**Hand-over after the visit to the laboratory operator**

The customer runs automated test laboratories with its own light robot arms, and its own fitters repair them. It needs a cylindrical hollow-shaft robot joint actuator with position sensing and controller inside, 1,000 a year.

- **Output:** 0.62 N m continuously at 2,597 rpm; 1.24 N m and 230 W at the shaft for short accelerations; 3,190 rpm unloaded; endless turning. With power off, a fitter must be able to turn it by hand.
- **Load:** tools up to 4.3 kg, balanced about the axis, in any attitude; 60 N sideways close to the output face. A 50 N thumb on the casing must not hinder the output.
- **Room:** 90 mm diameter, 60 mm length, without the harness plugs. At most 600 g. A 17 mm cable bundle runs through the middle.
- **Arm side:** 45 H7 recess, 2 mm deep, its edge broken by 0.5 mm; twelve M3 screws on a 74 mm circle, reaching 5 mm in. The arm's aluminium plate sheds heat at 0.7 K/W.
- **Tool side:** face 3.5 mm in front of the arm's face; eight M2 screws on a 25 mm circle, reaching 3.5 mm in; two 2 mm dowels on that circle, at 22.5° and 202.5° from a screw; 20 mm spigot, 2.5 mm long.
- **Supply and data:** 24 V through XT30 plugs, half-duplex RS-485 through three-pole JST GH plugs, both passed on from joint to joint. The stop circuit cuts the 24 V.
- **Position:** steps of 0.001° or finer, known at switch-on, including turns made during four years without power.
- **Surroundings:** −5 to 55 °C, dry, clean air.
- **Repair:** the rear stays reachable on the arm. Whatever runs down with age is changed there with one hex key. Electronics are changed without opening the motor.

# The design

## What the numbers ask for

Rated output is 0.62 N m × 272 rad/s = 169 W. The 230 W is a short-time figure: 1.24 N m at 185 rad/s, or 1,770 rpm. The 60 N side force acts 1 mm behind the output face. The hard part is 0.62 N m from a short motor round a cable bore, in 55 °C air.

## Fast, yet free to turn by hand

| Question | Chosen | Alternative | Why it loses |
|---|---|---|---|
| Drive | Motor directly on the output | 5:1 planetary stage | The rotor would run at 15,950 rpm. On the same 33.5 mm mean bearing diameter that is 534,000 mm/min instead of 107,000. A hand would feel the rotor's inertia 25 times over. |
| Rotor | Inside the stator | Outside it | Its larger gap diameter helps torque, but a stator on a 36 mm tube has 1,190 mm² of contact for its heat. Against the case it has π × 68 × 10.5 = 2,240 mm². |
| Turn memory | Low-power counter with a cell | Geared counter | Gears round the 26 mm encoder sleeve would run at 4.3 m/s, and wear. |

There is no brake, since the output must turn freely without power.

## Eighty-three across, 54.1 long

M3 threads on the 74 mm circle reach 77 mm, so the case is 80 mm, with a 1 mm chamfer at the mounting face; its sleeve makes that 83 mm. From the rear the length is cover 13.8, rear plate 6.8, stator housing 17.8, front housing 12.2, boss 1.5 and free flange 2 mm. The bearings cost little length: the front one sits within the depth that the M3 threads need anyway, and the rear one's hub stands inside the phase ring board.

The bore is 19 mm. M2 threads on the 25 mm circle, with 1.5 mm of metal outside them, give a 30 mm flange. That is also the front bearing's bore, so the bearing slides on over the flange and the shaft stays in one piece.

## Torque from 10.5 mm of iron

The motor has 18 slots and 20 poles. The rotor is 41.2 mm, the stator bore 42 mm and the air gap 0.4 mm. Rated torque needs 0.62 / (2π × 0.0208² × 0.0105) = 22 kPa of shear in the gap.

Each coil has 13 turns of two parallel 0.67 mm wires, and six coils in series make a phase. With 37 mm a turn, 78 turns and 0.705 mm² of copper, a phase has about 0.07 ohm cold and 0.09 hot. At 12.6 A amplitude the copper loses 1.5 × 0.09 × 12.6² = 21 W.

Flux linkage is estimated at 3.6 mWb. With 12.9 V of phase amplitude, free speed is 12.9 / (10 × 0.0036) = 358 rad/s, or 3,420 rpm. This is to be tested.

A 2 mm pin drives the rotor. At peak torque it carries 1.24 / 0.016 = 78 N, or 25 MPa in shear, even if the bond gives nothing. A tab on every lamination takes the reaction in the housing's keyway.

## Getting the heat to the arm

All losses together are estimated at 29 W, so the arm's plate reaches 55 + 29 × 0.7 = 75 °C. Metal that hot burns a hand in about a second, plastic only from about 85 °C, so a polycarbonate sleeve 1.5 mm thick covers the housings. It weighs π × 81.5 × 1.5 × 35.8 mm³ × 0.0012 g = 16 g. The 75 °C already counts all heat through the arm's plate, so the sleeve adds nothing to it. A thermistor on the power board, over a thermal pad, holds the case to 80 °C on the arm and off it: the controller lowers the current first, then the speed. At the arm's plate, safe touch is missed: it needs a guard that lets the air through. Its shape has to be worked out on your plate, and together with the drop from case to plate it must cost less than (80 − 75.3) / 29 = 0.16 K/W, or the 80 °C limit cuts the rated torque in 55 °C air. Off the arm, safe touch is missed at the front face too: it is bare metal and can reach 80 °C, so keep hands off it until the joint has cooled. The front housing must carry a hot-surface sign that says so. The winding is estimated at 100 °C, against 155 °C for class F wire. Filled epoxy bridges the 0.05 mm between stack and housing. Three silicone pads, squeezed from 0.75 to 0.55 mm, carry the power board's heat into the rear plate.

## A light shaft in steel bearings

The shaft holds about 16.8 cm³. In steel it would weigh 85 g more and take the joint from 546 to 631 g, over the limit, so it is 7075 aluminium.

Aluminium outgrows the rings: 30 mm × 11 × 10⁻⁶ × 70 K = 0.023 mm. The journals are therefore 0.02 mm under size, the inner rings are bonded, and the bearings have C4 clearance.

Bearing centres are 23.4 mm apart and the side force acts 6.5 mm beyond the front one. The front bearing carries 60 × 29.9 / 23.4 = 77 N, the rear one 17 N. The front outer ring is clamped and locates the shaft. The rear one slides, under 0.6 mm × 27 N/mm = 16 N from a wave spring.

## Reading position round the cables

The bore rules out a sensor on the axis, so a 45 mm magnetic ring is read off axis, across 0.4 mm. A shim of 0.1 to 0.5 mm sets that gap. Nineteen bits give 0.0007° a step. The 0.5 Ah cell at 10 µA lasts 50,000 h, or 5.7 years.

## Pieces and how they are made

| Piece | Material | Process and what it asks |
|---|---|---|
| Front housing, stator housing, rear plate | 6061-T6, anodised | Turned, then milled or drilled; fits that must run true share a chucking |
| Hollow shaft | 7075-T6, nickel plated | Turned; both journals, rotor seat and bore in one chucking |
| Touch sleeve | PC | Turned from tube, then slit lengthwise, so that it fits the housings cold and hot |
| Lamination, 30,000 a year | M270-35A, 0.35 mm | Progressive die |
| Slot insulator | PA6-GF30 V0 | Moulded; one shape for both ends |
| Rear cover, hatch | PC V0 | Two-plate moulds without slides; draft on the walls |
| Rotor yoke | S235, zinc plated | Turned from tube, keyway broached |
| Encoder hub | 11SMnPb30, zinc plated | Turned from bar |
| Bearing retainer | Spring steel | Laser cut, flat |
| Thermal pads | Silicone | Die cut |
| Phase ring, power and control boards | FR4 | Circuit boards |

Bearings, magnets, springs, encoder ring, cell, connectors, pins and screws are bought.

## No internal cable moves

Five pins on the phase ring board pass through the rear plate in nylon bushes and plug into the power board. Their uneven angles allow one position only. A stacking connector joins the boards. The only loose leads are the winding thermistor's and the cell's, and both stand still.

## Assembly and repair

1. Bond, line and wind the stator, solder on the ring board, and bond the stator into its housing.
2. Fix the shaft with its front bearing in the front housing, then add rotor and rear bearing.
3. Lower the stator housing on two long dowels. They enter 2.5 mm before the magnets reach the iron, which would otherwise pull the stack sideways.
4. Add wave spring and rear plate, and tighten four M2.5 × 25 screws. Slide the sleeve over the housings and bond it to the middle one with silicone.
5. Fit pads, power board, spacers, shim, encoder hub and control board. Calibrate, then fit cover, cell and hatch.

For repair, the cell comes out behind one M2 screw. Before the boards come off, the cable bundle is drawn out of the bore, since cover, encoder hub and boards are closed rings. Both boards come off from the rear with the motor closed: control board, encoder hub, shim, spacers, then power board. Changing either board calls for a check of the sensor gap and a calibration, since the encoder hub or the sensor has moved.

## Check against the brief

| Target | Verdict |
|---|---|
| 0.62 N m at 2,597 rpm, 55 °C | To be tested; winding estimated at 100 °C, and the case must stay under its 80 °C limit |
| 1.24 N m, 230 W short-time | To be tested |
| 3,190 rpm unloaded | To be tested; 3,420 estimated |
| Endless; turns by hand | Met; no gear, stop or brake |
| 4.3 kg, 60 N | To be tested: bearing life, with the tool's own overhang added; and the encoder gap, since a tool standing on the joint presses 42 N against the spring's 16 N and lets the shaft settle back by the front bearing's play. Work that play out against the 0.4 mm gap before release; if it is too much, the spring must press harder than the tool |
| 50 N thumb | To be tested; the cover's tube is estimated to touch the shaft at 80 N beside the hatch |
| 90 × 60 mm | Met: 83 × 54.1 with the sleeve |
| 600 g | Not shown yet: 530 + 16 for the sleeve = 546, with bare boards; their chips, the resin and the guard for the arm's plate aren't in this sum, and have 54 g between them. To be weighed |
| 17 mm bundle | Met: 19 |
| Arm and tool patterns | Met; threads 6 and 4 mm deep, pilot 3 mm |
| 24 V and bus passed on | Bus met. Power missed at full duty: one joint draws (169 + 29) / 24 = 8.3 A, and a chain may carry 15 A |
| Stop by cutting 24 V | Cut met. Safe stop missed: the output then coasts, and a tool at speed can still injure a hand. When the 24 V drops out, the controller must brake the output on the turning motor's own energy, without keeping other joints running through the shared rail; stopping time and winding heat with the heaviest tool have to be tested, alone and in a chain |
| 0.001° steps | Met: 0.0007°, and known at switch-on from the ring's two nonius tracks; accuracy to be tested |
| Four years' turn memory | 5.7 by capacity; to be tested warm |
| −5 to 55 °C | To be tested |
| Cell with one key; boards without opening the motor | Met |

Open questions, and trade-offs I accept:
- Joints that work at full rating together need a feed each: two already draw 2 × 8.3 = 16.6 A. Will yours do so, and if they will, may each have its own feed, which the stop circuit cuts as well?
- Without the arm's plate the case sheds heat at about 3 K/W, to which the sleeve adds up to 0.0015 / (0.2 × 0.009) = 0.8 K/W, and cannot hold rated torque; the thermistors then reduce the current. In 55 °C air a case at 80 °C may shed only 25 / 3.8 = 6.6 W, less than the 29 − 21 = 8 W lost outside the copper at rated speed, so the controller brings the speed down too.
- The supply must absorb braking energy, in a battery or a 28 V shunt regulator. Does yours have either? Above 30 V the controller shorts the motor phases.
- Nothing is sealed, which suits dry, clean air only.
- The encoder chips' pin numbers must be checked against their data sheets before boards are ordered.

The model that follows doesn't yet have the braking after a stop, the guard for the arm's plate or the hot-surface sign. Please don't release it for production until all three are in, the first two have been tested along with the sleeve and the limit on case heat, the front bearing's play has been worked out against the encoder gap, and you have answered about the supply and the feeds: without separate feeds, plugs, boards and cover would change.

design.py (build123d, millimetres) builds the pieces and their assembly, and ends with product, the parts list, where each made piece names the folder of its shop programs. Its other words: bodies: what moves as one, the first standing still; joins: how the copies of a body hold; joints: a tree, each at 0 in the pose drawn; flexible: thin and springy; cables: drawn only; order: each copy with the way it comes from, and how far; show: about six seconds of the product at work; in_place: wound, tied or threaded where it sits; yearly: how many are made in a year; spec: the ratings, loads, sizes and flows of such a product; drives: what moves each axis; tools: tool points with their payload; tolerances: datums, sizes and fits that matter, by piece. Part 1 of 2:

FILE: design.py
"""Hollow-shaft direct-drive joint servo: 83 mm, 24 V, 230 W, 0.62 N m, with encoder and controller inside."""

from math import cos, radians, sin, tan

from build123d import *


# ---------------------------------------------------------------- outside
CASE_D, LENGTH, BORE_D = 80, 54.1, 19
COVER_H, PLATE_H, HOUSING_H, FRONT_H = 13.8, 6.8, 17.8, 12.2
BOSS_D, BOSS_H, BOSS_CHAMFER, BOSS_BLEND = 45, 1.5, 0.5, 0.3
RIM_CHAMFER, SEAM, LEAD_IN, EDGE = 1, 0.15, 0.3, 0.2
MOUNT_CIRCLE, MOUNT_COUNT = 74, 12
FLANGE_D, FLANGE_GAP, FLANGE_CIRCLE, FLANGE_COUNT = 30, 0.3, 25, 8
FLANGE_DOWEL_D, FLANGE_DOWELS = 2, (22.5, 202.5)
FLANGE_DOWEL_DEPTH = 4
PILOT_D, PILOT_DEPTH = 20, 3
DOT_D, DOT_R, DOT_DEPTH, TICK_DEPTH = 1, 17, 0.4, 0.2
HEEL_R = 1.2
RAMP_X, STEP_X, RAMP_H, STEP_H = 18.8, 30.8, 4.1, 7.9
HATCH_LEFT, HATCH_RIGHT, HATCH_H, SLIT = -19.1, 14.1, 6.2, 0.3
NOTCH_X, NOTCH_W, NOTCH_H = -15.1, 4.2, 0.8
TOUCH_D, TOUCH_SLIT = 83, 1  # a plastic sleeve keeps hands off the hot housings; when warm it outgrows them by 0.6 round the rim, into its slit

PLATE_Z = COVER_H
HOUSING_Z = PLATE_Z + PLATE_H
FRONT_Z = HOUSING_Z + HOUSING_H
TOUCH_H = FRONT_Z + FRONT_H - RIM_CHAMFER - PLATE_Z

# ---------------------------------------------------------------- threads, screws and pins
PITCH = {2: 0.4, 2.5: 0.45, 3: 0.5}  # ISO metric coarse
MOUNT_THREAD, FLANGE_THREAD = (3, 6), (2, 4)  # size and depth
TIE_THREAD, RETAINER_THREAD, COVER_THREAD = (2.5, 5.2), (2, 4.1), (2, 4.4)
DRILL_PAST, SINK = 2, 0.15  # pitches drilled past a thread, and its countersink a side
SMALL_SCREW, SMALL_CLEAR, SMALL_HEAD = (2, 5, 3.8, 1.5), 2.4, 4.4  # ISO 4762 M2 x 5: d, length, head, key
TIE_SCREW, TIE_CLEAR, TIE_HEAD = (2.5, 25, 4.5, 2), 2.9, 5  # ISO 4762 M2.5 x 25
SET_SCREW, SET_ANGLES = (2, 2.5, 0.9), (90, 180)  # ISO 4026 M2 x 2.5: d, length, key
TIE_R, QUARTERS = 36.5, (45, 135, 225, 315)  # between the mounting holes
DOWEL_D, DOWEL_L, DOWEL_DEPTH, DOWEL_HOLE, DOWEL_CLEAR = 2.5, 6, 2.6, 2.48, 2.7  # ISO 2338
DOWEL_R, DOWEL_ANGLE, REAM_PAST = 37, 165, 0.7
GUIDE_L, GUIDE_DEPTH, GUIDE_ANGLES = 18, 5, (DOWEL_ANGLE, 15)  # two long dowels lead the stator housing before the magnets enter the stack
SPIGOT_H, SPIGOT_PLAY, GLUE_PLAY = 1.2, 0.04, 0.04

# ---------------------------------------------------------------- motor: 18 slots, 20 poles
SLOTS, POLES, FIRST_TOOTH = 18, 20, 10
STATOR_D, STATOR_BORE, STATOR_PLAY, SHOULDER_D = 68, 42, 0.1, 66
SHEET, SHEETS, STACK_Z = 0.35, 30, 26.1
STACK_H = SHEET * SHEETS  # stacked to height within 0.2, with a sheet more or less as the strip runs
TOOTH_W, TIP_W, TIP_X, ROOT_X, ROOT_W, SLOT_R = 3.4, 5.3, 22.2, 31.2, 8.8, 0.2
KEY_W, KEY_OUT, STATOR_KEYWAY = 2, 0.8, (2.1, 1)  # a tab on every sheet stands in the housing's keyway
PEG_X, PEG_D, PEG_L, PEG_HOLE, PEG_ANGLES = 31.9, 1, 1.2, 1.1, (0, 100, 260)  # unevenly spaced, so that insulators and ring board fit one way
LINER, LINER_PROUD = 0.2, 0.4  # slot paper
CAP_T, CAP_PLAY, TURN_R, INSULATOR_D, WALL_BORE = 0.9, 0.05, 0.5, 65, 63.1
CHEEK_X, CHEEK_T, CHEEK_H, TAB_W, TAB_H, TAB_HOLE = 21.7, 1, 3.5, 1.8, 1.3, 2.1
COIL_FROM, COIL_TO, COIL_BUILD = 22.45, 30.95, (1.2, 2.5)  # layers of 11, 10 and 5 wires; a lane of 1.7 to 2.1 stays free for the 1.4 winding needle
TAIL_D, TAIL_X, TAIL_OUT = 1.3, (24.2, 29.2), 0.4  # two strands, twisted and tinned
AIR_GAP, MAGNET_T, MAGNET_ARC = 0.4, 2, 15.5
ROTOR_D = STATOR_BORE - 2 * AIR_GAP
YOKE_D = ROTOR_D - 2 * MAGNET_T
YOKE_BORE, LIP_D, LIP_H = 32, 39, 0.8
PIN_D, PIN_L, PIN_HOLE, PIN_OUT, KEYWAY = 2, 6, 1.98, 1, (2.1, 1.3)  # ISO 2338; the keyway lies under a magnet's middle, where the yoke carries no flux
PIN_DEPTH, PIN_Z = PIN_L - PIN_OUT, STACK_Z + STACK_H / 2
BEAD_D, BEAD_L, BEAD_R, BEAD_Z, BEAD_ANGLE = 1.8, 4, 27, STACK_Z + 1, 340  # the thermistor lies in the lane between two coils

# ---------------------------------------------------------------- bearings and shaft
FRONT_BEARING, FRONT_BEARING_Z = (FLANGE_D, 37, 4), 44.6  # 6706: bore, outside, width
REAR_BEARING, REAR_BEARING_Z = (25, 32, 4), 21.2  # 6705
RACE_T, SHIELD_SUNK, ABUTMENT = 1, 0.3, 2
JOURNAL_PLAY = 0.02  # the inner rings are bonded, not pressed: the aluminium shaft outgrows them when warm, and their C4 clearance takes that up
FRONT_SEAT_PLAY, REAR_SEAT_PLAY = 0.01, 0.03  # the front outer ring is clamped; the rear one slides under the wave spring, also at -5 C
RELIEF_D, RELIEF_H, NIP = 35, 1.2, 0.15  # the outer ring stands proud by NIP, more than its width scatters; the retainer springs over it
RETAINER_D, RETAINER_T, RETAINER_R, EAR_D, EAR_BLEND = 42, 1.5, 21.5, 6.4, 2
FRONT_HUB_D, FRONT_ROOM_D, FRONT_WEB = 49, 65.6, 2.2
SNAP_GROOVE_D, SNAP_GROOVE_W, SNAP_D, SNAP_T = 29, 0.75, 33.3, 0.65
WAVE_D, WAVE_BORE, WAVE_T, WAVE_ROOM, WAVE_SQUEEZE, WAVES = 31.7, 28.7, 0.4, 1.4, 0.6, 3  # 27 N a mm, so 16 N of preload
COLLAR_D, COLLAR_H, NECK_D, JOURNAL_OVER = 34, 1.5, 24.6, 0.5

# ---------------------------------------------------------------- rear plate
HUB_D, HUB_OVER, PLATE_HOLE_D = 36, 0.3, 27
RECESS, RECESS_DEPTH = (37, 64), 0.3
SEAT_BORE, LUG_BORE, LUG_H = 52, 64.8, 1
BAY_R, BAY_CORNER = 35.4, 3
BAYS = ((-32, 32), (64.5, 122), (154.5, 205.5), (238, 295.5))
COVER_SCREW_R, COVER_SCREWS = 35.2, (55, 145, 215, 305)
LEAD_R, LEAD_ANGLES, LEAD_WAY_D = 28, (95, 178, 265), 5
BUSH_BORE, BUSH_L, BUSH_HEAD, CRUSH = 4, 2, (6.2, 0.4), 0.1  # the crush ribs of bush and light pipe are a plain oversize
PIN_POCKET_W, PIN_POCKET_DEPTH = 5, 1.5

# ---------------------------------------------------------------- boards and encoder
POWER_Z, POWER_T, CONTROL_T, RING_T = 15.8, 1.6, 1.2, 1
BOARD_BORE, BOARD_GAP, BOARD_HOLE, BOARD_CORNER = 26, 0.6, 2.4, 1
CONTROL_D, CONTROL_BORE, CONTROL_FLAT, CONTROL_NOTCH_R = 72, 27.5, 28.8, 4.1
RING_D, RING_BORE, TAIL_HOLE, BEAD_HOLE = 63.4, 39, 1.6, 0.6
PHASE_PIN, SENSE_PIN = (1.5, 9.4, 2.2), (0.8, 8.2, 1.3)  # d, length, collar: the motor's plug, which the three uneven angles key
PHASE_SOCKET, SENSE_SOCKET = (2.5, 4, 3), (1.5, 3.4, 1.9)  # barrel, length, flange
PIN_COLLAR_T, SOLDER_PLAY, SENSE_PITCH, SENSE_ANGLE = 0.4, 0.1, 2.4, 336
SPACER_R, SPACER_H, SPACER_AF, SPACER_STUD, SPACER_THREAD = 29, 7, 3.5, 4, 4.6
PAD_T, PAD_GAP, PAD_FROM, PAD_W, PAD_L, PAD_HOLE = 0.75, 0.55, 20.5, 24, 14, 5
SENSOR_H, SENSOR_GAP, SHIM = 1, 0.4, (22, 30, 0.3)  # DIN 988; a shim of 0.1 to 0.5 is picked to set the gap
CODE_D, CODE_BORE, CODE_T = 45, 29, 1
ENCODER_BORE, SLEEVE_D, SLEEVE_H, DISC_T, CODE_PILOT_H = 22, 26, 4.4, 1, 0.8
SET_Z, FLAT_DEPTH, FLAT_L = -2.6, 0.4, 3.4  # the set screws lie behind the ring, clear of the rear plate, and bear on flats
PLUG_R, PLUG_ANGLES, PLUG, PLUG_PITCH, PLUG_HOLE = 34.6, (-26, 26), (5.2, 10.2, 10.2), 5, 1.8  # XT30UPB-M, with a finger's room between the two
BUS_X, BUS_Y, BUS = 26, 4.15, (4.05, 7, 4.25)  # JST GH, three poles, side entry: the latch faces the rear
STACKER_X, STACKER_PITCH, STACKER_ROWS, HEADER_H, SOCKET_H = 25.2, 1.27, 10, 2.5, 4.3
CELL_AT, CELL_D, CELL_T, CELL_PAD = (-0.5, -25.7), 24, 5.6, (14, 1.2)  # wafer cell, size 2450
CELL_SOCKET_AT, CELL_SOCKET, CELL_PLUG, CELL_PITCH = (-15.3, -17.3), (4.2, 4.3, 1.4), (2.8, 3.3, 1.1), 1.2  # JST ACH, two poles
LIGHT_AT, LIGHT_D, LIGHT_L, LIGHT_HEAD = (-16.5, -6), 2, 5.5, (3, 0.5)
CONTROL_Z = POWER_Z - SPACER_H - CONTROL_T
RING_Z = STACK_Z - CHEEK_H - RING_T
CODE_Z = CONTROL_Z + CONTROL_T + SENSOR_H + SENSOR_GAP
DISC_Z = CODE_Z + CODE_T
SHAFT_Z = DISC_Z - SLEEVE_H

# ---------------------------------------------------------------- rear cover and hatch, inside
WALL, COVER_GAP, COVER_PLAY = 1.6, 0.1, 0.4
DRAFT, SHUT_DRAFT = 0.6, 3.5  # the side wall leans by the draft
TUBE_GAP, POST_D, POST_FLOOR, LIMITER = 1.5, 6.8, 1.5, (3, 2.2)
RIB_T, RIB_TOP, RIB_Y, RIB_SIDES, RIB_ANGLES = 1.1, 5, -11.1, (-22.5, 17.5), (55, 85, 115, 145, 180)
PLUG_PLAY, CELL_PLAY, CELL_SEAT, CELL_GUIDE = 0.4, 0.3, 0.4, (3.4, 1.5)
HATCH_BACK, HATCH_SCREW_Y, HATCH_BOSS_H, HATCH_BOSS_D, HEAD_DEPTH = -13.5, -31.6, 3.3, 6.6, 2.1
INSERT_D, INSERT_L, INSERT_HOLE_L, INSERT_BOSS_D, INSERT_BOSS_TOP = 3, 3, 4.2, 5.6, 8.5
TONGUE_X, TONGUE_W, TONGUE_LAP, TONGUE_T = (-13.5, 11), 4, 1.5, 1.1
LEDGE_Y, LEDGE_PLAY, LIGHT_BOSS_D, LIGHT_BOSS_H = -21, 0.2, 4.6, 4

# ---------------------------------------------------------------- turned sections: (diameter, z, chamfer or -radius)
HUB_FACE = FRONT_BEARING_Z + NIP - FRONT_Z
FRONT_SEAT = FRONT_BEARING_Z + FRONT_BEARING[2] - FRONT_Z
FRONT_SEAT_D, REAR_SEAT_D = FRONT_BEARING[1] + FRONT_SEAT_PLAY, REAR_BEARING[1] + REAR_SEAT_PLAY
FRONT_REAR = [(STATOR_D - SPIGOT_PLAY, -SPIGOT_H, LEAD_IN), (STATOR_D - SPIGOT_PLAY, 0), (CASE_D, 0, SEAM)]
FRONT_FACE = [(CASE_D, FRONT_H, RIM_CHAMFER), (BOSS_D, FRONT_H, -BOSS_BLEND), (BOSS_D, FRONT_H + BOSS_H, BOSS_CHAMFER)]
FRONT_BORE = [(FLANGE_D + 2 * FLANGE_GAP, FRONT_H + BOSS_H, EDGE), (FLANGE_D + 2 * FLANGE_GAP, FRONT_SEAT + RELIEF_H),
              (RELIEF_D, FRONT_SEAT + RELIEF_H), (RELIEF_D, FRONT_SEAT), (FRONT_SEAT_D, FRONT_SEAT),
              (FRONT_SEAT_D, HUB_FACE, LEAD_IN), (FRONT_ROOM_D, HUB_FACE), (FRONT_ROOM_D, -SPIGOT_H, EDGE)]

HOUSING_SKIN = [(CASE_D, 0, SEAM), (CASE_D, HOUSING_H, SEAM)]
HOUSING_BORE = [(STATOR_D, HOUSING_H, LEAD_IN), (STATOR_D, STACK_Z - HOUSING_Z), (SHOULDER_D, STACK_Z - HOUSING_Z), (SHOULDER_D, 0, LEAD_IN)]

SEAT = POWER_Z + POWER_T - PLATE_Z
FLOOR = SEAT + PAD_GAP
RECESS_FLOOR = PLATE_H - RECESS_DEPTH
HUB_TOP = REAR_BEARING_Z + REAR_BEARING[2] + HUB_OVER - PLATE_Z
WAVE_SEAT = REAR_BEARING_Z - WAVE_ROOM - PLATE_Z
REGISTER_D = CASE_D - 2 * WALL - COVER_PLAY
PLATE_POCKET = [(PLATE_HOLE_D, FLOOR, EDGE), (SEAT_BORE, FLOOR), (SEAT_BORE, SEAT), (LUG_BORE, SEAT), (LUG_BORE, -LUG_H, EDGE)]
PLATE_REAR = [(REGISTER_D, -LUG_H, LEAD_IN), (REGISTER_D, 0), (CASE_D, 0, SEAM)]
PLATE_FRONT = [(CASE_D, PLATE_H, SEAM), (SHOULDER_D - SPIGOT_PLAY, PLATE_H), (SHOULDER_D - SPIGOT_PLAY, PLATE_H + SPIGOT_H, LEAD_IN),
               (HUB_D, PLATE_H + SPIGOT_H), (HUB_D, HUB_TOP, LEAD_IN)]
PLATE_BORE = [(REAR_SEAT_D, HUB_TOP, LEAD_IN), (REAR_SEAT_D, WAVE_SEAT), (PLATE_HOLE_D, WAVE_SEAT, EDGE)]

SHAFT_L = LENGTH - SHAFT_Z
FRONT_JOURNAL_D, REAR_JOURNAL_D = FRONT_BEARING[0] - JOURNAL_PLAY, REAR_BEARING[0] - JOURNAL_PLAY
ROTOR_SEAT_D, HUB_SEAT_D = YOKE_BORE - GLUE_PLAY, ENCODER_BORE - GLUE_PLAY
FLAT_R = HUB_SEAT_D / 2 - FLAT_DEPTH
HUB_STOP = DISC_Z + DISC_T + SHIM[2] - SHAFT_Z
JOURNAL = REAR_BEARING_Z - JOURNAL_OVER - SHAFT_Z
REAR_STOP = REAR_BEARING_Z + REAR_BEARING[2] - SHAFT_Z
YOKE_START = STACK_Z - LEAD_IN - SHAFT_Z
YOKE_STOP = STACK_Z + STACK_H + LIP_H - SHAFT_Z
FRONT_STOP = FRONT_BEARING_Z - SHAFT_Z
GROOVE = FRONT_STOP + FRONT_BEARING[2]
SHAFT_REAR = [(HUB_SEAT_D, 0, LEAD_IN), (HUB_SEAT_D, HUB_STOP), (NECK_D, HUB_STOP, EDGE), (NECK_D, JOURNAL - JOURNAL_OVER),
              (REAR_JOURNAL_D, JOURNAL), (REAR_JOURNAL_D, REAR_STOP), (REAR_BEARING[0] + ABUTMENT, REAR_STOP), (REAR_BEARING[0] + ABUTMENT, YOKE_START),
              (ROTOR_SEAT_D, YOKE_START, LEAD_IN), (ROTOR_SEAT_D, YOKE_STOP), (COLLAR_D, YOKE_STOP, EDGE)]
SHAFT_FRONT = [(COLLAR_D, YOKE_STOP + COLLAR_H, EDGE), (FLANGE_D + ABUTMENT, YOKE_STOP + COLLAR_H), (FLANGE_D + ABUTMENT, FRONT_STOP),
               (FRONT_JOURNAL_D, FRONT_STOP), (FRONT_JOURNAL_D, SHAFT_L, LEAD_IN)]
SHAFT_BORE = [(PILOT_D, SHAFT_L, LEAD_IN), (PILOT_D, SHAFT_L - PILOT_DEPTH), (BORE_D, SHAFT_L - PILOT_DEPTH, EDGE), (BORE_D, 0, LEAD_IN)]

YOKE_SKIN = [(YOKE_D - GLUE_PLAY, 0, EDGE), (YOKE_D - GLUE_PLAY, STACK_H), (LIP_D, STACK_H), (LIP_D, STACK_H + LIP_H, EDGE)]
YOKE_HOLE = [(YOKE_BORE, STACK_H + LIP_H, LEAD_IN), (YOKE_BORE, 0, LEAD_IN)]

ENCODER_REAR = [(SLEEVE_D, -SLEEVE_H, LEAD_IN), (SLEEVE_D, -CODE_PILOT_H), (CODE_BORE - GLUE_PLAY, -CODE_PILOT_H, LEAD_IN), (CODE_BORE - GLUE_PLAY, 0), (CODE_D, 0, SEAM)]
ENCODER_BACK = [(CODE_D, DISC_T, SEAM)]
ENCODER_HOLE = [(ENCODER_BORE, DISC_T, LEAD_IN), (ENCODER_BORE, -SLEEVE_H, EDGE)]


# ================================================================ sketches and places
def polar(r, angle):
    return r * cos(radians(angle)), r * sin(radians(angle))


def lean(height, angle=DRAFT):
    return height * tan(radians(angle))


def from_above(r, angles, z):
    return [Location((*polar(r, a), z)) for a in angles]


def from_below(r, angles, z):
    return [Location((*polar(r, a), z), (180, 0, 0)) for a in angles]


def from_outside(r, angles, z):
    return [Location(Plane((*polar(r, a), z), x_dir=(0, 0, 1), z_dir=(*polar(1, a), 0))) for a in angles]


def evenly(count, first=0):
    return [first + k * 360 / count for k in range(count)]


def outline(corners, plane=Plane.XY):
    """A polygon of (x, y) corners; a third size breaks the corner: a chamfer, or a radius if negative."""
    with BuildSketch(plane) as shape:
        with BuildLine():
            Polyline([c[:2] for c in corners], close=True)
        make_face()
        for x, y, size in (c for c in corners if len(c) == 3):
            corner = shape.vertices().sort_by_distance((x, y))[0]
            if size > 0:
                chamfer(corner, size)
            else:
                fillet(corner, -size)
    return shape.sketch


def half_section(corners):
    """The half section of a round piece, from (diameter, z) corners."""
    return outline([(d / 2, *rest) for d, *rest in corners], Plane.XZ)


def bay(first, last, reach, corner, z=0):
    """A sector between two angles, out to reach, grown by its corner radius."""
    start = SEAT_BORE / 2 - BAY_CORNER
    with BuildSketch(Plane.XY.offset(z)) as shape:
        with BuildLine():
            Polyline(polar(reach, first), polar(start, first), polar(start, last), polar(reach, last))
            ThreePointArc(polar(reach, last), polar(reach, (first + last) / 2), polar(reach, first))
        make_face()
        offset(amount=corner)
    return shape.sketch


def tick(x, z):
    """The section of an engraved index line."""
    return outline([(0, z - TICK_DEPTH), (2 * TICK_DEPTH, z + TICK_DEPTH), (-2 * TICK_DEPTH, z + TICK_DEPTH)], Plane.YZ.offset(x))


def across_slot(points):
    """Points beside a tooth, mirrored to the next tooth's side of the slot."""
    c, s = polar(1, 360 / SLOTS)
    return [(x * c + y * s, x * s - y * c, *rest) for x, y, *rest in reversed(points)]


def slot_corners():
    side = [(STATOR_BORE / 2 - 1, TIP_W / 2), (TIP_X, TIP_W / 2, -SLOT_R), (TIP_X, TOOTH_W / 2, -SLOT_R), (ROOT_X, TOOTH_W / 2, -SLOT_R), (ROOT_X, ROOT_W / 2)]
    return [*side, *across_slot(side)]


def round_plugs(size, corner, z):
    """A rectangle with round corners about each power plug, along the rim."""
    with BuildSketch(Plane.XY.offset(z)) as shape:
        with Locations([Location(polar(PLUG_R, a), a) for a in PLUG_ANGLES]):
            RectangleRounded(*size, corner)
    return shape.sketch


def drilled_depth(thread):
    size, depth = thread
    return depth + DRILL_PAST * PITCH[size]


def drill_size(thread):
    return thread[0] - PITCH[thread[0]]


# ================================================================ turned and milled pieces
def make_front_housing():
    with BuildPart() as part:
        revolve(half_section(FRONT_REAR + FRONT_FACE + FRONT_BORE), Axis.Z)
        with BuildSketch(Plane.XY.offset(HUB_FACE)):  # lightening recess round the bearing hub
            Circle(FRONT_ROOM_D / 2 - EDGE)
            Circle(FRONT_HUB_D / 2, mode=Mode.SUBTRACT)
        extrude(amount=FRONT_H - FRONT_WEB - HUB_FACE, mode=Mode.SUBTRACT)
        for thread, places in ((MOUNT_THREAD, from_above(MOUNT_CIRCLE / 2, evenly(MOUNT_COUNT), FRONT_H)),
                               (TIE_THREAD, from_below(TIE_R, QUARTERS, 0)),
                               (RETAINER_THREAD, from_below(RETAINER_R, QUARTERS, HUB_FACE))):
            with Locations(places):
                CounterSinkHole(thread[0] / 2, thread[0] / 2 + SINK, thread[1], 90)
                Hole(drill_size(thread) / 2, drilled_depth(thread))
        with Locations(from_below(DOWEL_R, GUIDE_ANGLES, 0)):
            CounterSinkHole(DOWEL_HOLE / 2, DOWEL_D / 2 + LEAD_IN, GUIDE_DEPTH + REAM_PAST, 90)
        with Locations((-DOT_R, 0, FRONT_H + BOSS_H)):
            Hole(DOT_D / 2, DOT_DEPTH)
        extrude(tick(-CASE_D / 2, FRONT_H), (CASE_D - MOUNT_CIRCLE) / 2, dir=(1, 0, 0), mode=Mode.SUBTRACT)
    return part.part


def make_stator_housing():
    with BuildPart() as part:
        revolve(half_section(HOUSING_SKIN + HOUSING_BORE), Axis.Z)
        with Locations(from_above(TIE_R, QUARTERS, HOUSING_H)):
            Hole(TIE_CLEAR / 2)
        with Locations(from_above(DOWEL_R, GUIDE_ANGLES, HOUSING_H)):
            CounterSinkHole(DOWEL_CLEAR / 2, DOWEL_CLEAR / 2 + LEAD_IN, None, 90)
        with BuildSketch():  # keyway for the stator
            Rectangle(STATOR_D / 2 + STATOR_KEYWAY[1], STATOR_KEYWAY[0], align=(Align.MIN, Align.CENTER))
        extrude(amount=HOUSING_H, mode=Mode.SUBTRACT)
    return part.part


def make_rear_plate():
    with BuildPart() as part:
        revolve(half_section(PLATE_POCKET + PLATE_REAR + PLATE_FRONT + PLATE_BORE), Axis.Z)
        with BuildSketch(Plane.XY.offset(RECESS_FLOOR)):  # room for the phase ring board and the coils' ends
            Circle(RECESS[1] / 2)
            Circle(RECESS[0] / 2, mode=Mode.SUBTRACT)
        extrude(amount=RECESS_DEPTH + SPIGOT_H, mode=Mode.SUBTRACT)
        for first, last in BAYS:  # four bays leave four lugs and the power board's seats
            extrude(bay(first, last, BAY_R, BAY_CORNER, FLOOR), FLOOR + LUG_H, dir=(0, 0, -1), mode=Mode.SUBTRACT)
            extrude(bay(first, last, CASE_D / 2, BAY_CORNER), LUG_H, dir=(0, 0, -1), mode=Mode.SUBTRACT)
        with BuildSketch(Plane.XY.offset(FLOOR)):  # room for the power plugs' pins
            with Locations([Location(polar(PLUG_R, a), a) for a in PLUG_ANGLES]):
                SlotCenterToCenter(PLUG_PITCH, PIN_POCKET_W, rotation=90)
        extrude(amount=PIN_POCKET_DEPTH, mode=Mode.SUBTRACT)
        with Locations(from_below(TIE_R, QUARTERS, -LUG_H)):
            CounterBoreHole(TIE_CLEAR / 2, TIE_HEAD / 2, FLOOR + LUG_H)
        with Locations(from_below(COVER_SCREW_R, COVER_SCREWS, -LUG_H)):
            CounterSinkHole(COVER_THREAD[0] / 2, COVER_THREAD[0] / 2 + SINK, COVER_THREAD[1], 90)
            Hole(drill_size(COVER_THREAD) / 2, drilled_depth(COVER_THREAD))
        with Locations(from_below(SPACER_R, QUARTERS, SEAT)):
            CounterSinkHole(SMALL_SCREW[0] / 2, SMALL_SCREW[0] / 2 + SINK, None, 90)
        with Locations([(*at, RECESS_FLOOR) for at in lead_ways()]):
            CounterSinkHole(LEAD_WAY_D / 2, LEAD_WAY_D / 2 + LEAD_IN, None, 90)
        with Locations(from_above(DOWEL_R, [DOWEL_ANGLE], PLATE_H)):
            CounterSinkHole(DOWEL_HOLE / 2, DOWEL_D / 2 + LEAD_IN, None, 90)
    return part.part


def make_hollow_shaft():
    with BuildPart() as part:
        revolve(half_section(SHAFT_REAR + SHAFT_FRONT + SHAFT_BORE), Axis.Z)
        with BuildSketch(Plane.XY.offset(GROOVE)):  # for the spiral ring
            Circle(COLLAR_D / 2)
            Circle(SNAP_GROOVE_D / 2, mode=Mode.SUBTRACT)
        extrude(amount=SNAP_GROOVE_W, mode=Mode.SUBTRACT)
        with Locations(from_above(FLANGE_CIRCLE / 2, evenly(FLANGE_COUNT), SHAFT_L)):
            CounterSinkHole(FLANGE_THREAD[0] / 2, FLANGE_THREAD[0] / 2 + SINK, FLANGE_THREAD[1], 90)
            Hole(drill_size(FLANGE_THREAD) / 2, drilled_depth(FLANGE_THREAD))
        with Locations(from_above(FLANGE_CIRCLE / 2, FLANGE_DOWELS, SHAFT_L)):
            CounterSinkHole(FLANGE_DOWEL_D / 2, FLANGE_DOWEL_D / 2 + LEAD_IN, FLANGE_DOWEL_DEPTH + REAM_PAST, 90)
        with Locations(from_outside(ROTOR_SEAT_D / 2, [0], PIN_Z - SHAFT_Z)):  # for the rotor's drive pin
            Cylinder(PIN_HOLE / 2, PIN_DEPTH, align=DOWN, mode=Mode.SUBTRACT)
        with Locations(from_outside(FLAT_R, SET_ANGLES, 0)):  # flats for the encoder hub's set screws
            Box(2 * FLAT_L, ENCODER_BORE / 2, 2 * FLAT_DEPTH, align=UP, mode=Mode.SUBTRACT)
        extrude(tick(-FLANGE_D / 2, SHAFT_L), (FLANGE_D - BORE_D) / 2, dir=(1, 0, 0), mode=Mode.SUBTRACT)
    return part.part


def make_rotor_yoke():
    with BuildPart() as part:
        revolve(half_section(YOKE_SKIN + YOKE_HOLE), Axis.Z)
        with BuildSketch():
            Rectangle(YOKE_BORE / 2 + KEYWAY[1], KEYWAY[0], align=(Align.MIN, Align.CENTER))
        extrude(amount=STACK_H + LIP_H, mode=Mode.SUBTRACT)
    return part.part


def make_encoder_hub():
    with BuildPart() as part:
        revolve(half_section(ENCODER_REAR + ENCODER_BACK + ENCODER_HOLE), Axis.Z)
        with Locations(from_outside(SLEEVE_D / 2, SET_ANGLES, SET_Z)):
            Hole(SET_SCREW[0] / 2, SET_SCREW[1] + 1)
    return part.part


def make_touch_sleeve():
    bore = CASE_D + GLUE_PLAY
    with BuildPart() as part:
        revolve(half_section([(bore, 0, LEAD_IN), (TOUCH_D, 0, LEAD_IN), (TOUCH_D, TOUCH_H, LEAD_IN), (bore, TOUCH_H, LEAD_IN)]), Axis.Z)
        with BuildSketch():
            Rectangle(TOUCH_D, TOUCH_SLIT, align=(Align.MAX, Align.CENTER))
        extrude(amount=TOUCH_H, mode=Mode.SUBTRACT)
    return part.part


# ================================================================ sheet pieces
def make_lamination():
    with BuildPart() as part:
        with BuildSketch():
            Circle((STATOR_D - STATOR_PLAY) / 2)
            Circle(STATOR_BORE / 2, mode=Mode.SUBTRACT)
            with PolarLocations(0, SLOTS):
                add(outline(slot_corners()), mode=Mode.SUBTRACT)
            with Locations([polar(PEG_X, a) for a in PEG_ANGLES]):  # for the stacking pins, then for the insulators' pegs
                Circle(PEG_HOLE / 2, mode=Mode.SUBTRACT)
            with Locations(Location(polar(STATOR_D / 2, -FIRST_TOOTH), -FIRST_TOOTH)):
                Rectangle(2 * KEY_OUT, KEY_W)
        extrude(amount=SHEET)
    return part.part


def make_bearing_retainer():
    with BuildPart() as part:
        with BuildSketch() as plate:
            Circle(RETAINER_D / 2)
            with Locations([polar(RETAINER_R, a) for a in QUARTERS]):
                Circle(EAR_D / 2)
            fillet(plate.vertices().filter_by(lambda v: abs(v.Y) > EAR_D and abs(Vector(v).length - RETAINER_D / 2) < 0.01), EAR_BLEND)
            Circle(RELIEF_D / 2, mode=Mode.SUBTRACT)
        extrude(amount=RETAINER_T)
        with Locations(from_above(RETAINER_R, QUARTERS, RETAINER_T)):
            Hole(SMALL_CLEAR / 2)
    return part.part


def make_thermal_pad():
    with BuildPart() as part:
        with BuildSketch():
            with Locations((PAD_FROM + PAD_L / 2 - LEAD_R, 0)):
                RectangleRounded(PAD_L, PAD_W, BOARD_CORNER)
            Circle(PAD_HOLE / 2, mode=Mode.SUBTRACT)
        extrude(amount=PAD_T)
    return part.part


# ================================================================ moulded pieces
def make_slot_insulator():
    """An end cap: lies on the stack at z = 0, between the ends of the slot liners."""
    half, back = TOOTH_W / 2 - CAP_PLAY, ROOT_X + CAP_PLAY
    with BuildPart() as wall_room:
        with BuildSketch():
            RegularPolygon(back, SLOTS, major_radius=False, rotation=180 / SLOTS)
        extrude(amount=CHEEK_H, taper=-DRAFT)
        Cone(WALL_BORE / 2, WALL_BORE / 2 + lean(CHEEK_H), CHEEK_H, align=UP, mode=Mode.INTERSECT)
    with BuildPart() as tooth:
        extrude(outline([(-half, 0), (half, 0), (half, CAP_T, -TURN_R), (-half, CAP_T, -TURN_R)], Plane.YZ.offset(CHEEK_X)), PEG_X - CHEEK_X, dir=(1, 0, 0))
        with BuildSketch():  # the cheek keeps the coil off the air gap
            with Locations((CHEEK_X, 0)):
                Rectangle(CHEEK_T, TIP_W)
        extrude(amount=CHEEK_H, taper=DRAFT)
    with BuildPart() as part:
        Cone(INSULATOR_D / 2, INSULATOR_D / 2 - lean(CHEEK_H), CHEEK_H, align=UP)
        add(wall_room.part, mode=Mode.SUBTRACT)
        with PolarLocations(0, SLOTS):
            add(tooth.part)
        with Locations(from_above(PEG_X, PEG_ANGLES, 0)):
            Cone(PEG_D / 2 - lean(PEG_L, SHUT_DRAFT), PEG_D / 2, PEG_L, align=DOWN)
        with BuildSketch(Plane.XY.offset(CHEEK_H)):  # three tabs pilot the ring board
            with Locations([Location(polar(CHEEK_X, a), a) for a in PEG_ANGLES]):
                Rectangle(CHEEK_T - 2 * lean(CHEEK_H), TAB_W)
        extrude(amount=TAB_H, taper=DRAFT)
    return part.part


COVER_TOP = COVER_H - COVER_GAP
TUBE_TOP = SHAFT_Z - TUBE_GAP
HATCH_SCREW = (NOTCH_X, HATCH_SCREW_Y)


def cover_d(z):
    return CASE_D - 2 * lean(COVER_TOP - z)


def cover_step(wall=0.0):
    """The side view of the ramp and of the step that holds the power plugs; with wall, of their inner face."""
    slope = RAMP_H / (STEP_X - RAMP_X)
    lift = wall * (1 + slope ** 2) ** 0.5
    foot, x = RAMP_X - (1 + lift) / slope, STEP_X - wall
    knee, top = (x - RAMP_X) * slope + lift, STEP_H + wall
    return outline([(foot, -1), (CASE_D, -1), (CASE_D, top), (x + lean(top - knee, SHUT_DRAFT if wall else DRAFT), top), (x, knee)], Plane.XZ)


def cover_room():
    """What the core forms: the room between wall, floor, step and cable tube."""
    tube_d = BORE_D + 2 * WALL
    with BuildPart() as room:
        revolve(half_section([(0, TUBE_TOP), (tube_d - 2 * lean(TUBE_TOP), TUBE_TOP), (tube_d + 2 * lean(WALL), WALL, -WALL / 2),
                              (cover_d(WALL) - 2 * WALL, WALL, -WALL / 2), (CASE_D - 2 * WALL, COVER_TOP), (0, COVER_TOP)]), Axis.Z)
        extrude(cover_step(WALL), CASE_D, both=True, mode=Mode.SUBTRACT)
    return room.part


def hatch_way(gap, height, draft):
    """The front view of the hatch or of its opening."""
    left, right, slant = HATCH_LEFT + gap, HATCH_RIGHT - gap, lean(height + 1, draft)
    return outline([(left - slant, -1), (right + slant, -1), (right, height), (left, height)], Plane.XZ.offset(gap - HATCH_BACK))


def post_outline(at, d, z, skin=WALL / 2):
    """A boss, or the pocket in it, that runs out to the cover's side wall."""
    way = Vector(*at).normalized()
    with BuildSketch(Plane((*at, z), x_dir=way, z_dir=(0, 0, 1))) as shape:
        Circle(d / 2)
        Rectangle(CASE_D / 2 - skin - Vector(*at).length, d, align=(Align.MIN, Align.CENTER))
    return shape.sketch


def ledges(z):
    with BuildSketch(Plane.XY.offset(z)) as shape:
        with Locations((HATCH_LEFT, LEDGE_Y), (HATCH_RIGHT, LEDGE_Y)):
            Rectangle(2 * TONGUE_LAP + 2 * SLIT, TONGUE_W)
    return shape.sketch


def rib(start, end):
    """The foot of a rib, sunk halfway into the floor."""
    way = Vector(*end) - Vector(*start)
    with BuildSketch(Plane((*start, WALL / 2), x_dir=way, z_dir=(0, 0, 1))) as shape:
        Rectangle(way.length, RIB_T, align=(Align.MIN, Align.CENTER))
    return shape.sketch


def floor_ribs():
    """A frame round the hatch's opening with a stop for the cell, and spokes from the cable tube to the posts and the wall."""
    rim, post = CASE_D / 2 - WALL * 2 / 3, COVER_SCREW_R - POST_D / 2 + WALL / 2
    left, right = RIB_SIDES
    frame = [((-(rim ** 2 - RIB_Y ** 2) ** 0.5, RIB_Y), (CONTROL_FLAT, RIB_Y)), ((left, RIB_Y), (left, -(rim ** 2 - left ** 2) ** 0.5)),
             ((right, RIB_Y), (right, polar(COVER_SCREW_R, COVER_SCREWS[-1])[1])), ((CELL_AT[0], RIB_Y), (CELL_AT[0], HATCH_BACK + COVER_GAP))]
    return frame + [(polar((BORE_D + WALL) / 2, a), polar(post if a in COVER_SCREWS else rim, a)) for a in RIB_ANGLES]


def make_rear_cover():
    post_top = PLATE_Z - LUG_H
    with BuildPart() as part:
        revolve(half_section([(BORE_D + 2 * lean(TUBE_TOP), 0, -HEEL_R), (cover_d(0), 0, -HEEL_R), (CASE_D, COVER_TOP), (BORE_D, COVER_TOP), (BORE_D, TUBE_TOP)]), Axis.Z)
        add(cover_room(), mode=Mode.SUBTRACT)
        for angle in COVER_SCREWS:
            extrude(post_outline(polar(COVER_SCREW_R, angle), POST_D + 2 * lean(post_top), WALL / 2), post_top - WALL / 2, taper=DRAFT)
        for start, end in floor_ribs():
            extrude(rib(start, end), RIB_TOP - WALL / 2, taper=DRAFT)
        extrude(cover_step(), CASE_D, both=True, mode=Mode.SUBTRACT)
        for angle in COVER_SCREWS:  # the screws' pockets are cored out to the wall, so that it doesn't sink
            with BuildSketch():
                add(post_outline(polar(COVER_SCREW_R, angle), SMALL_HEAD + 2 * lean(post_top), 0, WALL))
                fillet(vertices().filter_by(lambda v: Vector(v).length > CASE_D / 2 - WALL), WALL / 4)
            extrude(amount=post_top - POST_FLOOR, taper=DRAFT, mode=Mode.SUBTRACT)
        with Locations(from_above(COVER_SCREW_R, COVER_SCREWS, 0)):
            Hole(LIMITER[0] / 2)
        # windows for the power plugs and the bus sockets
        play = PLUG_PLAY + lean(STEP_H)
        extrude(round_plugs((PLUG[0] + 2 * play, PLUG[1] + 2 * play), WALL / 2, 0), STEP_H + WALL, taper=DRAFT, mode=Mode.SUBTRACT)
        with BuildSketch():
            with Locations((STEP_X + EDGE, 0)):
                RectangleRounded(STEP_X + EDGE - BUS_X + BUS[0] / 2 + PLUG_PLAY, 2 * (BUS_Y + PLUG_PLAY) + BUS[1], WALL / 2, align=(Align.MAX, Align.CENTER))
        extrude(amount=STEP_H + WALL, taper=DRAFT, mode=Mode.SUBTRACT)
        # the hatch's opening
        extrude(ledges(WALL), LEDGE_PLAY)
        extrude(hatch_way(0, HATCH_H, DRAFT), CASE_D / 2, dir=(0, -1, 0), mode=Mode.SUBTRACT)
        extrude(ledges(WALL + LEDGE_PLAY), TONGUE_T)
        extrude(post_outline(HATCH_SCREW, INSERT_BOSS_D, HATCH_H), INSERT_BOSS_TOP - HATCH_H, taper=DRAFT)
        with Locations((*HATCH_SCREW, HATCH_BOSS_H)):
            Cone(INSERT_BOSS_D / 2 - EDGE, INSERT_BOSS_D / 2, HATCH_H - HATCH_BOSS_H, align=(Align.CENTER, Align.CENTER, Align.MIN))
            Hole(INSERT_D / 2, INSERT_HOLE_L)
        # seat of the light pipe
        with Locations((*LIGHT_AT, WALL)):
            Cone(LIGHT_BOSS_D / 2 + lean(LIGHT_BOSS_H), LIGHT_BOSS_D / 2, LIGHT_BOSS_H - WALL, align=(Align.CENTER, Align.CENTER, Align.MIN))
        with Locations(Location((*LIGHT_AT, 0), (180, 0, 0))):
            CounterBoreHole(LIGHT_D / 2, LIGHT_HEAD[0] / 2 + EDGE, LIGHT_HEAD[1] + COVER_GAP)
    return part.part


HATCH_TOP = HATCH_H - SLIT / 2


def hatch_room():
    """The half section of the hatch's hollow side, from the axis out."""
    top_d = cover_d(HATCH_TOP) - 2 * WALL
    return half_section([(0, WALL), (top_d - 2 * lean(HATCH_TOP - WALL, SHUT_DRAFT), WALL, -WALL / 2), (top_d, HATCH_TOP), (0, HATCH_TOP)])


def cell_seat():
    """Open toward the bore, as the hatch slides in under the cell."""
    with BuildSketch(Plane.XY.offset(WALL - CELL_SEAT)) as shape:
        with Locations(CELL_AT):
            Circle(CELL_D / 2 + CELL_PLAY)
        with Locations((CELL_AT[0], CELL_AT[1] + TONGUE_LAP + SLIT)):
            Circle(CELL_D / 2 + CELL_PLAY)
    return shape.sketch


def make_hatch():
    with BuildPart() as part:
        revolve(half_section([(0, 0), (cover_d(0), 0, -HEEL_R), (cover_d(HATCH_TOP), HATCH_TOP), (0, HATCH_TOP)]), Axis.Z)
        revolve(hatch_room(), Axis.Z, mode=Mode.SUBTRACT)
        extrude(post_outline(HATCH_SCREW, HATCH_BOSS_D, WALL), HATCH_BOSS_H - WALL)
        extrude(hatch_way(SLIT, HATCH_TOP, -DRAFT), CASE_D / 2, dir=(0, -1, 0), mode=Mode.INTERSECT)
        extrude(cell_seat(), WALL, mode=Mode.SUBTRACT)
        with BuildSketch(Plane.XY.offset(WALL)):  # two guides beside the cell
            with Locations(CELL_AT), GridLocations(CELL_D + 2 * (CELL_PLAY + COVER_GAP) + RIB_T, 0, 2, 1):
                Rectangle(RIB_T, CELL_GUIDE[0])
        extrude(amount=CELL_GUIDE[1], taper=DRAFT)
        with BuildSketch(Plane.XY.offset(WALL)):  # two tongues hook over the cover's floor
            with Locations([(x, HATCH_BACK - SLIT) for x in TONGUE_X]):
                Rectangle(TONGUE_W, 2 * (TONGUE_LAP + SLIT))
        extrude(amount=TONGUE_T)
        with Locations(Location((*HATCH_SCREW, 0), (180, 0, 0))):
            CounterBoreHole(SMALL_CLEAR / 2, SMALL_HEAD / 2, HEAD_DEPTH)
        with BuildSketch():  # nail notch, from the screw's recess out through the edge
            with Locations(HATCH_SCREW):
                Rectangle(NOTCH_W, CASE_D / 2, align=(Align.CENTER, Align.MAX))
        extrude(amount=NOTCH_H, mode=Mode.SUBTRACT)
    return part.part


# ================================================================ boards: their parts' side faces the rear, so they lie turned over about x
def turned_over(points):
    return [(x, -y) for x, y in points]


def sense_pads(angle=SENSE_ANGLE):
    return [polar(BEAD_R + side * SENSE_PITCH / 2, angle) for side in (-1, 1)]


def phase_pads():
    return [polar(LEAD_R, a) for a in LEAD_ANGLES]


def lead_ways():
    return [*phase_pads(), polar(BEAD_R, SENSE_ANGLE)]


def plug_pins():
    return [tuple(Vector(PLUG_R, pin * PLUG_PITCH / 2).rotate(Axis.Z, a))[:2] for a in PLUG_ANGLES for pin in (-1, 1)]


def power_outline():
    with BuildSketch() as shape:
        Circle(LUG_BORE / 2 - BOARD_GAP)
        for first, last in BAYS:
            add(bay(-last, -first, BAY_R, BAY_CORNER - BOARD_GAP))
        fillet(shape.vertices().filter_by(lambda v: abs(Vector(v).length - LUG_BORE / 2 + BOARD_GAP) < 0.01), BOARD_CORNER)
        Circle(BOARD_BORE / 2, mode=Mode.SUBTRACT)
    return shape.sketch


def control_outline():
    with BuildSketch() as shape:
        Circle(CONTROL_D / 2)
        with Locations((CONTROL_FLAT, 0)):
            Rectangle(CONTROL_D, CONTROL_D, align=(Align.MIN, Align.CENTER), mode=Mode.SUBTRACT)
        with Locations([Location(polar(PLUG_R - PLUG[0] / 2 - 2 * PLUG_PLAY, a), a) for a in PLUG_ANGLES]):
            Rectangle(CONTROL_D, CONTROL_D, align=(Align.MIN, Align.CENTER), mode=Mode.SUBTRACT)
        with Locations(turned_over([*(polar(COVER_SCREW_R, a) for a in COVER_SCREWS), HATCH_SCREW])):
            Circle(CONTROL_NOTCH_R, mode=Mode.SUBTRACT)
        Circle(CONTROL_BORE / 2, mode=Mode.SUBTRACT)
    return shape.sketch


def ring_outline():
    with BuildSketch() as shape:
        Circle(RING_D / 2)
        Circle(RING_BORE / 2, mode=Mode.SUBTRACT)
    return shape.sketch


def make_power_board():
    with BuildPart() as part:
        extrude(power_outline(), POWER_T)
        for d, points in ((BOARD_HOLE, [polar(SPACER_R, a) for a in QUARTERS]), (PLUG_HOLE, plug_pins()),
                          (PHASE_SOCKET[0] + SOLDER_PLAY, phase_pads()), (SENSE_SOCKET[0] + SOLDER_PLAY, sense_pads())):
            with Locations(turned_over(points)):
                Hole(d / 2)
    return part.part


def make_control_board():
    with BuildPart() as part:
        extrude(control_outline(), CONTROL_T)
        with Locations(from_above(SPACER_R, QUARTERS, 0)):
            Hole(BOARD_HOLE / 2)
    return part.part


def make_phase_ring_board():
    with BuildPart() as part:
        extrude(ring_outline(), RING_T)
        for d, points in ((TAIL_HOLE, [polar(x, a) for x in TAIL_X for a in evenly(SLOTS, FIRST_TOOTH)]),
                          (TAB_HOLE, [polar(CHEEK_X, FIRST_TOOTH + a) for a in PEG_ANGLES]), (BEAD_HOLE, sense_pads(BEAD_ANGLE)),
                          (PHASE_PIN[0] + SOLDER_PLAY, phase_pads()), (SENSE_PIN[0] + SOLDER_PLAY, sense_pads())):
            with Locations(turned_over(points)):
                Hole(d / 2)
    return part.part


# ================================================================ bought parts
UP = (Align.CENTER, Align.CENTER, Align.MIN)
DOWN = (Align.CENTER, Align.CENTER, Align.MAX)


def make_coil():
    """Twice thirteen turns round the tooth on +x, wound one wire at a time and joined in parallel at the two tails."""
    w, h = TOOTH_W + 2 * LINER, STACK_H + 2 * CAP_T
    with BuildPart() as part:
        for x, build in zip((COIL_FROM, COIL_TO), COIL_BUILD):
            with BuildSketch(Plane.YZ.offset(x)):
                RectangleRounded(w + 2 * build, h + 2 * build, TURN_R + build)
        loft(ruled=True)
        with BuildSketch(Plane.YZ):
            RectangleRounded(w, h, TURN_R)
        extrude(amount=ROOT_X, mode=Mode.SUBTRACT)
        with Locations([(x, 0, -h / 2 - COIL_BUILD[0]) for x in TAIL_X]):
            Cylinder(TAIL_D / 2, CHEEK_H - CAP_T - COIL_BUILD[0] + RING_T + TAIL_OUT, align=DOWN)
    return part.part


def make_slot_liner():
    """Folded to the slot beside the tooth on +x, with a lip under each tooth's tip."""
    lip, flank = TIP_W / 2 - SLOT_R, TOOTH_W / 2
    steel = [(TIP_X, lip), (TIP_X, flank, -SLOT_R), (ROOT_X, flank, -SLOT_R), (ROOT_X, ROOT_W / 2)]
    copper = [(ROOT_X - LINER, ROOT_W / 2 - lean(LINER, 90 / SLOTS)), (ROOT_X - LINER, flank + LINER), (TIP_X + LINER, flank + LINER), (TIP_X + LINER, lip)]
    with BuildPart() as part:
        extrude(outline([*steel, *across_slot(steel), *across_slot(copper), *copper]), STACK_H + 2 * LINER_PROUD, dir=(0, 0, 1))
    return part.part


def make_magnet():
    with BuildPart() as part:
        revolve(half_section([(YOKE_D, 0, EDGE), (ROTOR_D, 0, EDGE), (ROTOR_D, STACK_H, EDGE), (YOKE_D, STACK_H, EDGE)]), Axis.Z, MAGNET_ARC)
    return part.part


def make_inner_ring(bore, outside, width):
    land = bore + 2 * RACE_T + EDGE
    with BuildPart() as part:
        revolve(half_section([(bore, 0, EDGE), (land, 0), (land, width), (bore, width, EDGE)]), Axis.Z)
    return part.part


def make_outer_ring(bore, outside, width):
    """With its balls, cage and two shields."""
    land, shield = outside - 2 * RACE_T, bore + 2 * RACE_T + EDGE + GLUE_PLAY
    with BuildPart() as part:
        revolve(half_section([(land, 0), (outside, 0, EDGE), (outside, width, EDGE), (land, width), (land, width - SHIELD_SUNK),
                              (shield, width - SHIELD_SUNK), (shield, SHIELD_SUNK), (land, SHIELD_SUNK)]), Axis.Z)
    return part.part


def make_spiral_ring():
    with BuildPart() as part:
        revolve(half_section([(SNAP_GROOVE_D, 0), (SNAP_D, 0), (SNAP_D, SNAP_T), (SNAP_GROOVE_D, SNAP_T)]), Axis.Z, 350)
    return part.part


def make_wave_spring():
    """Stands WAVE_SQUEEZE higher than its room."""
    swing = (WAVE_ROOM + WAVE_SQUEEZE - WAVE_T) / 2
    rims = [Spline([(*polar(d / 2, a), swing * (1 + sin(radians(WAVES * a)))) for a in range(5, 360, 10)]) for d in (WAVE_BORE, WAVE_D)]
    with BuildPart() as part:
        add(Solid.extrude(Face.make_surface_from_curves(rims[0].edge(), rims[1].edge()), (0, 0, WAVE_T)))
    return part.part


def make_encoder_ring():
    with BuildPart() as part:
        revolve(half_section([(CODE_BORE, 0), (CODE_D, 0), (CODE_D, CODE_T), (CODE_BORE, CODE_T, EDGE)]), Axis.Z)
    return part.part


def make_cap_screw(d, length, head, key):
    with BuildPart() as part:
        revolve(half_section([(0, -length), (d, -length, d / 8), (d, 0), (head, 0), (head, d, d / 12), (0, d)]), Axis.Z)
        with BuildSketch(Plane.XY.offset(d)):
            RegularPolygon(key / 2, 6, major_radius=False)
        extrude(amount=-0.55 * d, mode=Mode.SUBTRACT)
    return part.part


def make_set_screw(d, length, key):
    with BuildPart() as part:
        Cylinder(d / 2, length, align=DOWN)
        chamfer(part.edges().filter_by(GeomType.CIRCLE), EDGE)
        with BuildSketch():
            RegularPolygon(key / 2, 6, major_radius=False)
        extrude(amount=-length / 2, mode=Mode.SUBTRACT)
    return part.part


def make_dowel(d, length):
    with BuildPart() as part:
        Cylinder(d / 2, length, align=UP)
        chamfer(part.edges().filter_by(GeomType.CIRCLE), EDGE)
    return part.part


def make_spacer():
    with BuildPart() as part:
        with BuildSketch():
            RegularPolygon(SPACER_AF / 2, 6, major_radius=False)
        extrude(amount=SPACER_H)
        Cylinder(SMALL_SCREW[0] / 2, SPACER_STUD, align=DOWN)
        with Locations((0, 0, SPACER_H)):
            Hole(SMALL_SCREW[0] / 2, SPACER_THREAD)
    return part.part


def make_insert():
    with BuildPart() as part:
        Cylinder(INSERT_D / 2, INSERT_L, align=DOWN)
        Hole(SMALL_SCREW[0] / 2)
    return part.part


def make_power_plug():
    """XT30: a keyed shroud round two pins."""
    shroud, well, pin_d, tail = 0.6, 6.5, 2, (1.6, 2.6)
    with BuildPart() as part:
        with BuildSketch() as body:
            Rectangle(*PLUG[:2])
            chamfer(body.vertices().group_by(Axis.Y)[-1], 1.3)
        extrude(amount=PLUG[2])
        with BuildSketch(Plane.XY.offset(PLUG[2])):
            add(body.sketch)
            offset(amount=-shroud, kind=Kind.INTERSECTION)
        extrude(amount=-well, mode=Mode.SUBTRACT)
        with GridLocations(0, PLUG_PITCH, 1, 2):
            Cylinder(pin_d / 2, PLUG[2] - 1, align=UP)
            Cylinder(tail[0] / 2, tail[1], align=DOWN)
    return part.part

def make_bus_socket():
    """Its mouth faces +x."""
    shroud, pitch, blade = 0.6, 1.25, (0.2, 0.6)
    with BuildPart() as part:
        Box(*BUS, align=UP)
        with Locations((2 * shroud, 0, BUS[2] / 2)):
            Box(BUS[0], BUS[1] - 3 * shroud, BUS[2] - 2 * shroud, mode=Mode.SUBTRACT)
        with Locations((0, 0, BUS[2] / 2)), GridLocations(0, pitch, 1, 3):
            Box(BUS[0] - 2 * shroud, *blade)
    return part.part


def make_contact_pin(d, length, collar):
    """Stands in the ring board from z = 0 down, with its collar against the board and a pointed end."""
    under = -RING_T - PIN_COLLAR_T
    with BuildPart() as part:
        revolve(half_section([(0, 0), (d, 0), (d, -RING_T), (collar, -RING_T), (collar, under), (d, under), (d, -length, d / 3), (0, -length)]), Axis.Z)
    return part.part


def make_pin_receptacle(barrel, length, flange, pin):
    """Open at both ends, with a funnel in its flange; its spring fingers are a plain bore."""
    with BuildPart() as part:
        revolve(half_section([(pin, PIN_COLLAR_T, PIN_COLLAR_T), (flange, PIN_COLLAR_T), (flange, 0), (barrel, 0),
                              (barrel, PIN_COLLAR_T - length, EDGE), (pin, PIN_COLLAR_T - length)]), Axis.Z)
    return part.part


STACKER, STACKER_PIN = (3.2, STACKER_PITCH * STACKER_ROWS), (0.4, 0.4, 3)


def make_stacking_header():
    with BuildPart() as part:
        Box(*STACKER, HEADER_H, align=UP)
        with Locations((0, 0, HEADER_H)), GridLocations(STACKER_PITCH, STACKER_PITCH, 2, STACKER_ROWS):
            Box(*STACKER_PIN, align=UP)
    return part.part


def make_stacking_socket():
    with BuildPart() as part:
        Box(*STACKER, SOCKET_H, align=UP)
        with Locations((0, 0, SOCKET_H)), GridLocations(STACKER_PITCH, STACKER_PITCH, 2, STACKER_ROWS):
            Box(*STACKER_PIN[:2], STACKER_PIN[2] + SINK, align=DOWN, mode=Mode.SUBTRACT)
    return part.part


def make_cell_socket():
    with BuildPart() as part:
        Box(*CELL_SOCKET, align=UP)
        with Locations((0, 0, CELL_SOCKET[2])):
            Box(*CELL_PLUG, align=DOWN, mode=Mode.SUBTRACT)
    return part.part


def make_cell_plug():
    """Its friction lock is a plain oversize."""
    with BuildPart() as part:
        Box(CELL_PLUG[0] + CRUSH / 2, *CELL_PLUG[1:], align=UP)
    return part.part


def make_cell():
    with BuildPart() as part:
        Cylinder(CELL_D / 2, CELL_T, align=UP)
        fillet(part.edges().filter_by(GeomType.CIRCLE), CELL_SEAT)
    return part.part


def make_cell_pad():
    with BuildPart() as part:
        Cylinder(CELL_PAD[0] / 2, CELL_PAD[1], align=UP)
    return part.part


def make_plain_ring(bore, outside, height):
    with BuildPart() as part:
        Cylinder(outside / 2, height, align=UP)
        Hole(bore / 2)
    return part.part


def make_light_pipe():
    with BuildPart() as part:
        Cylinder(LIGHT_HEAD[0] / 2, LIGHT_HEAD[1], align=DOWN)
        Cylinder((LIGHT_D + CRUSH) / 2, LIGHT_L - LIGHT_HEAD[1], align=UP)
    return part.part


def make_lead_bush():
    with BuildPart() as part:
        Cylinder(BUSH_HEAD[0] / 2, BUSH_HEAD[1], align=UP)
        Cylinder((LEAD_WAY_D + CRUSH) / 2, BUSH_L, align=DOWN)
        Hole(BUSH_BORE / 2)
    return part.part


def make_thermistor():
    with BuildPart() as part:
        Cylinder(BEAD_D / 2, BEAD_L, rotation=(0, 90, 0))
        fillet(part.edges().filter_by(GeomType.CIRCLE), EDGE)
    return part.part


# ================================================================ assembly
OVER = (180, 0, 0)

if __name__ == "__main__":
    lamination, insulator, coil, magnet = make_lamination(), make_slot_insulator(), make_coil(), make_magnet()
    liner, phase_pin, sense_pin = make_slot_liner(), make_contact_pin(*PHASE_PIN), make_contact_pin(*SENSE_PIN)
    phase_socket, sense_socket = make_pin_receptacle(*PHASE_SOCKET, PHASE_PIN[0]), make_pin_receptacle(*SENSE_SOCKET, SENSE_PIN[0])
    small_screw, tie_screw, guide, spacer = make_cap_screw(*SMALL_SCREW), make_cap_screw(*TIE_SCREW), make_dowel(DOWEL_D, GUIDE_L), make_spacer()
    limiter = make_plain_ring(LIMITER[1], LIMITER[0] + CRUSH / 2, POST_FLOOR)
    pad, plug, socket, bush, set_screw = make_thermal_pad(), make_power_plug(), make_bus_socket(), make_lead_bush(), make_set_screw(*SET_SCREW)
    assembly = Compound(children=[
        Location((0, 0, FRONT_Z)) * make_front_housing(),  # Front housing-1
        Location((0, 0, HOUSING_Z)) * make_stator_housing(),  # Stator housing-1
        Location((0, 0, PLATE_Z)) * make_rear_plate(),  # Rear plate-1
        Location((0, 0, 0)) * make_rear_cover(),  # Rear cover-1
        Location((0, 0, 0)) * make_hatch(),  # Hatch-1
        Location((0, 0, SHAFT_Z)) * make_hollow_shaft(),  # Hollow shaft-1
        Location((0, 0, PLATE_Z)) * make_touch_sleeve(),  # Touch sleeve-1
        *[Location((0, 0, STACK_Z + k * SHEET), FIRST_TOOTH) * lamination for k in range(SHEETS)],  # Stator lamination
        Location((0, 0, STACK_Z + STACK_H), FIRST_TOOTH) * insulator,  # Slot insulator-1
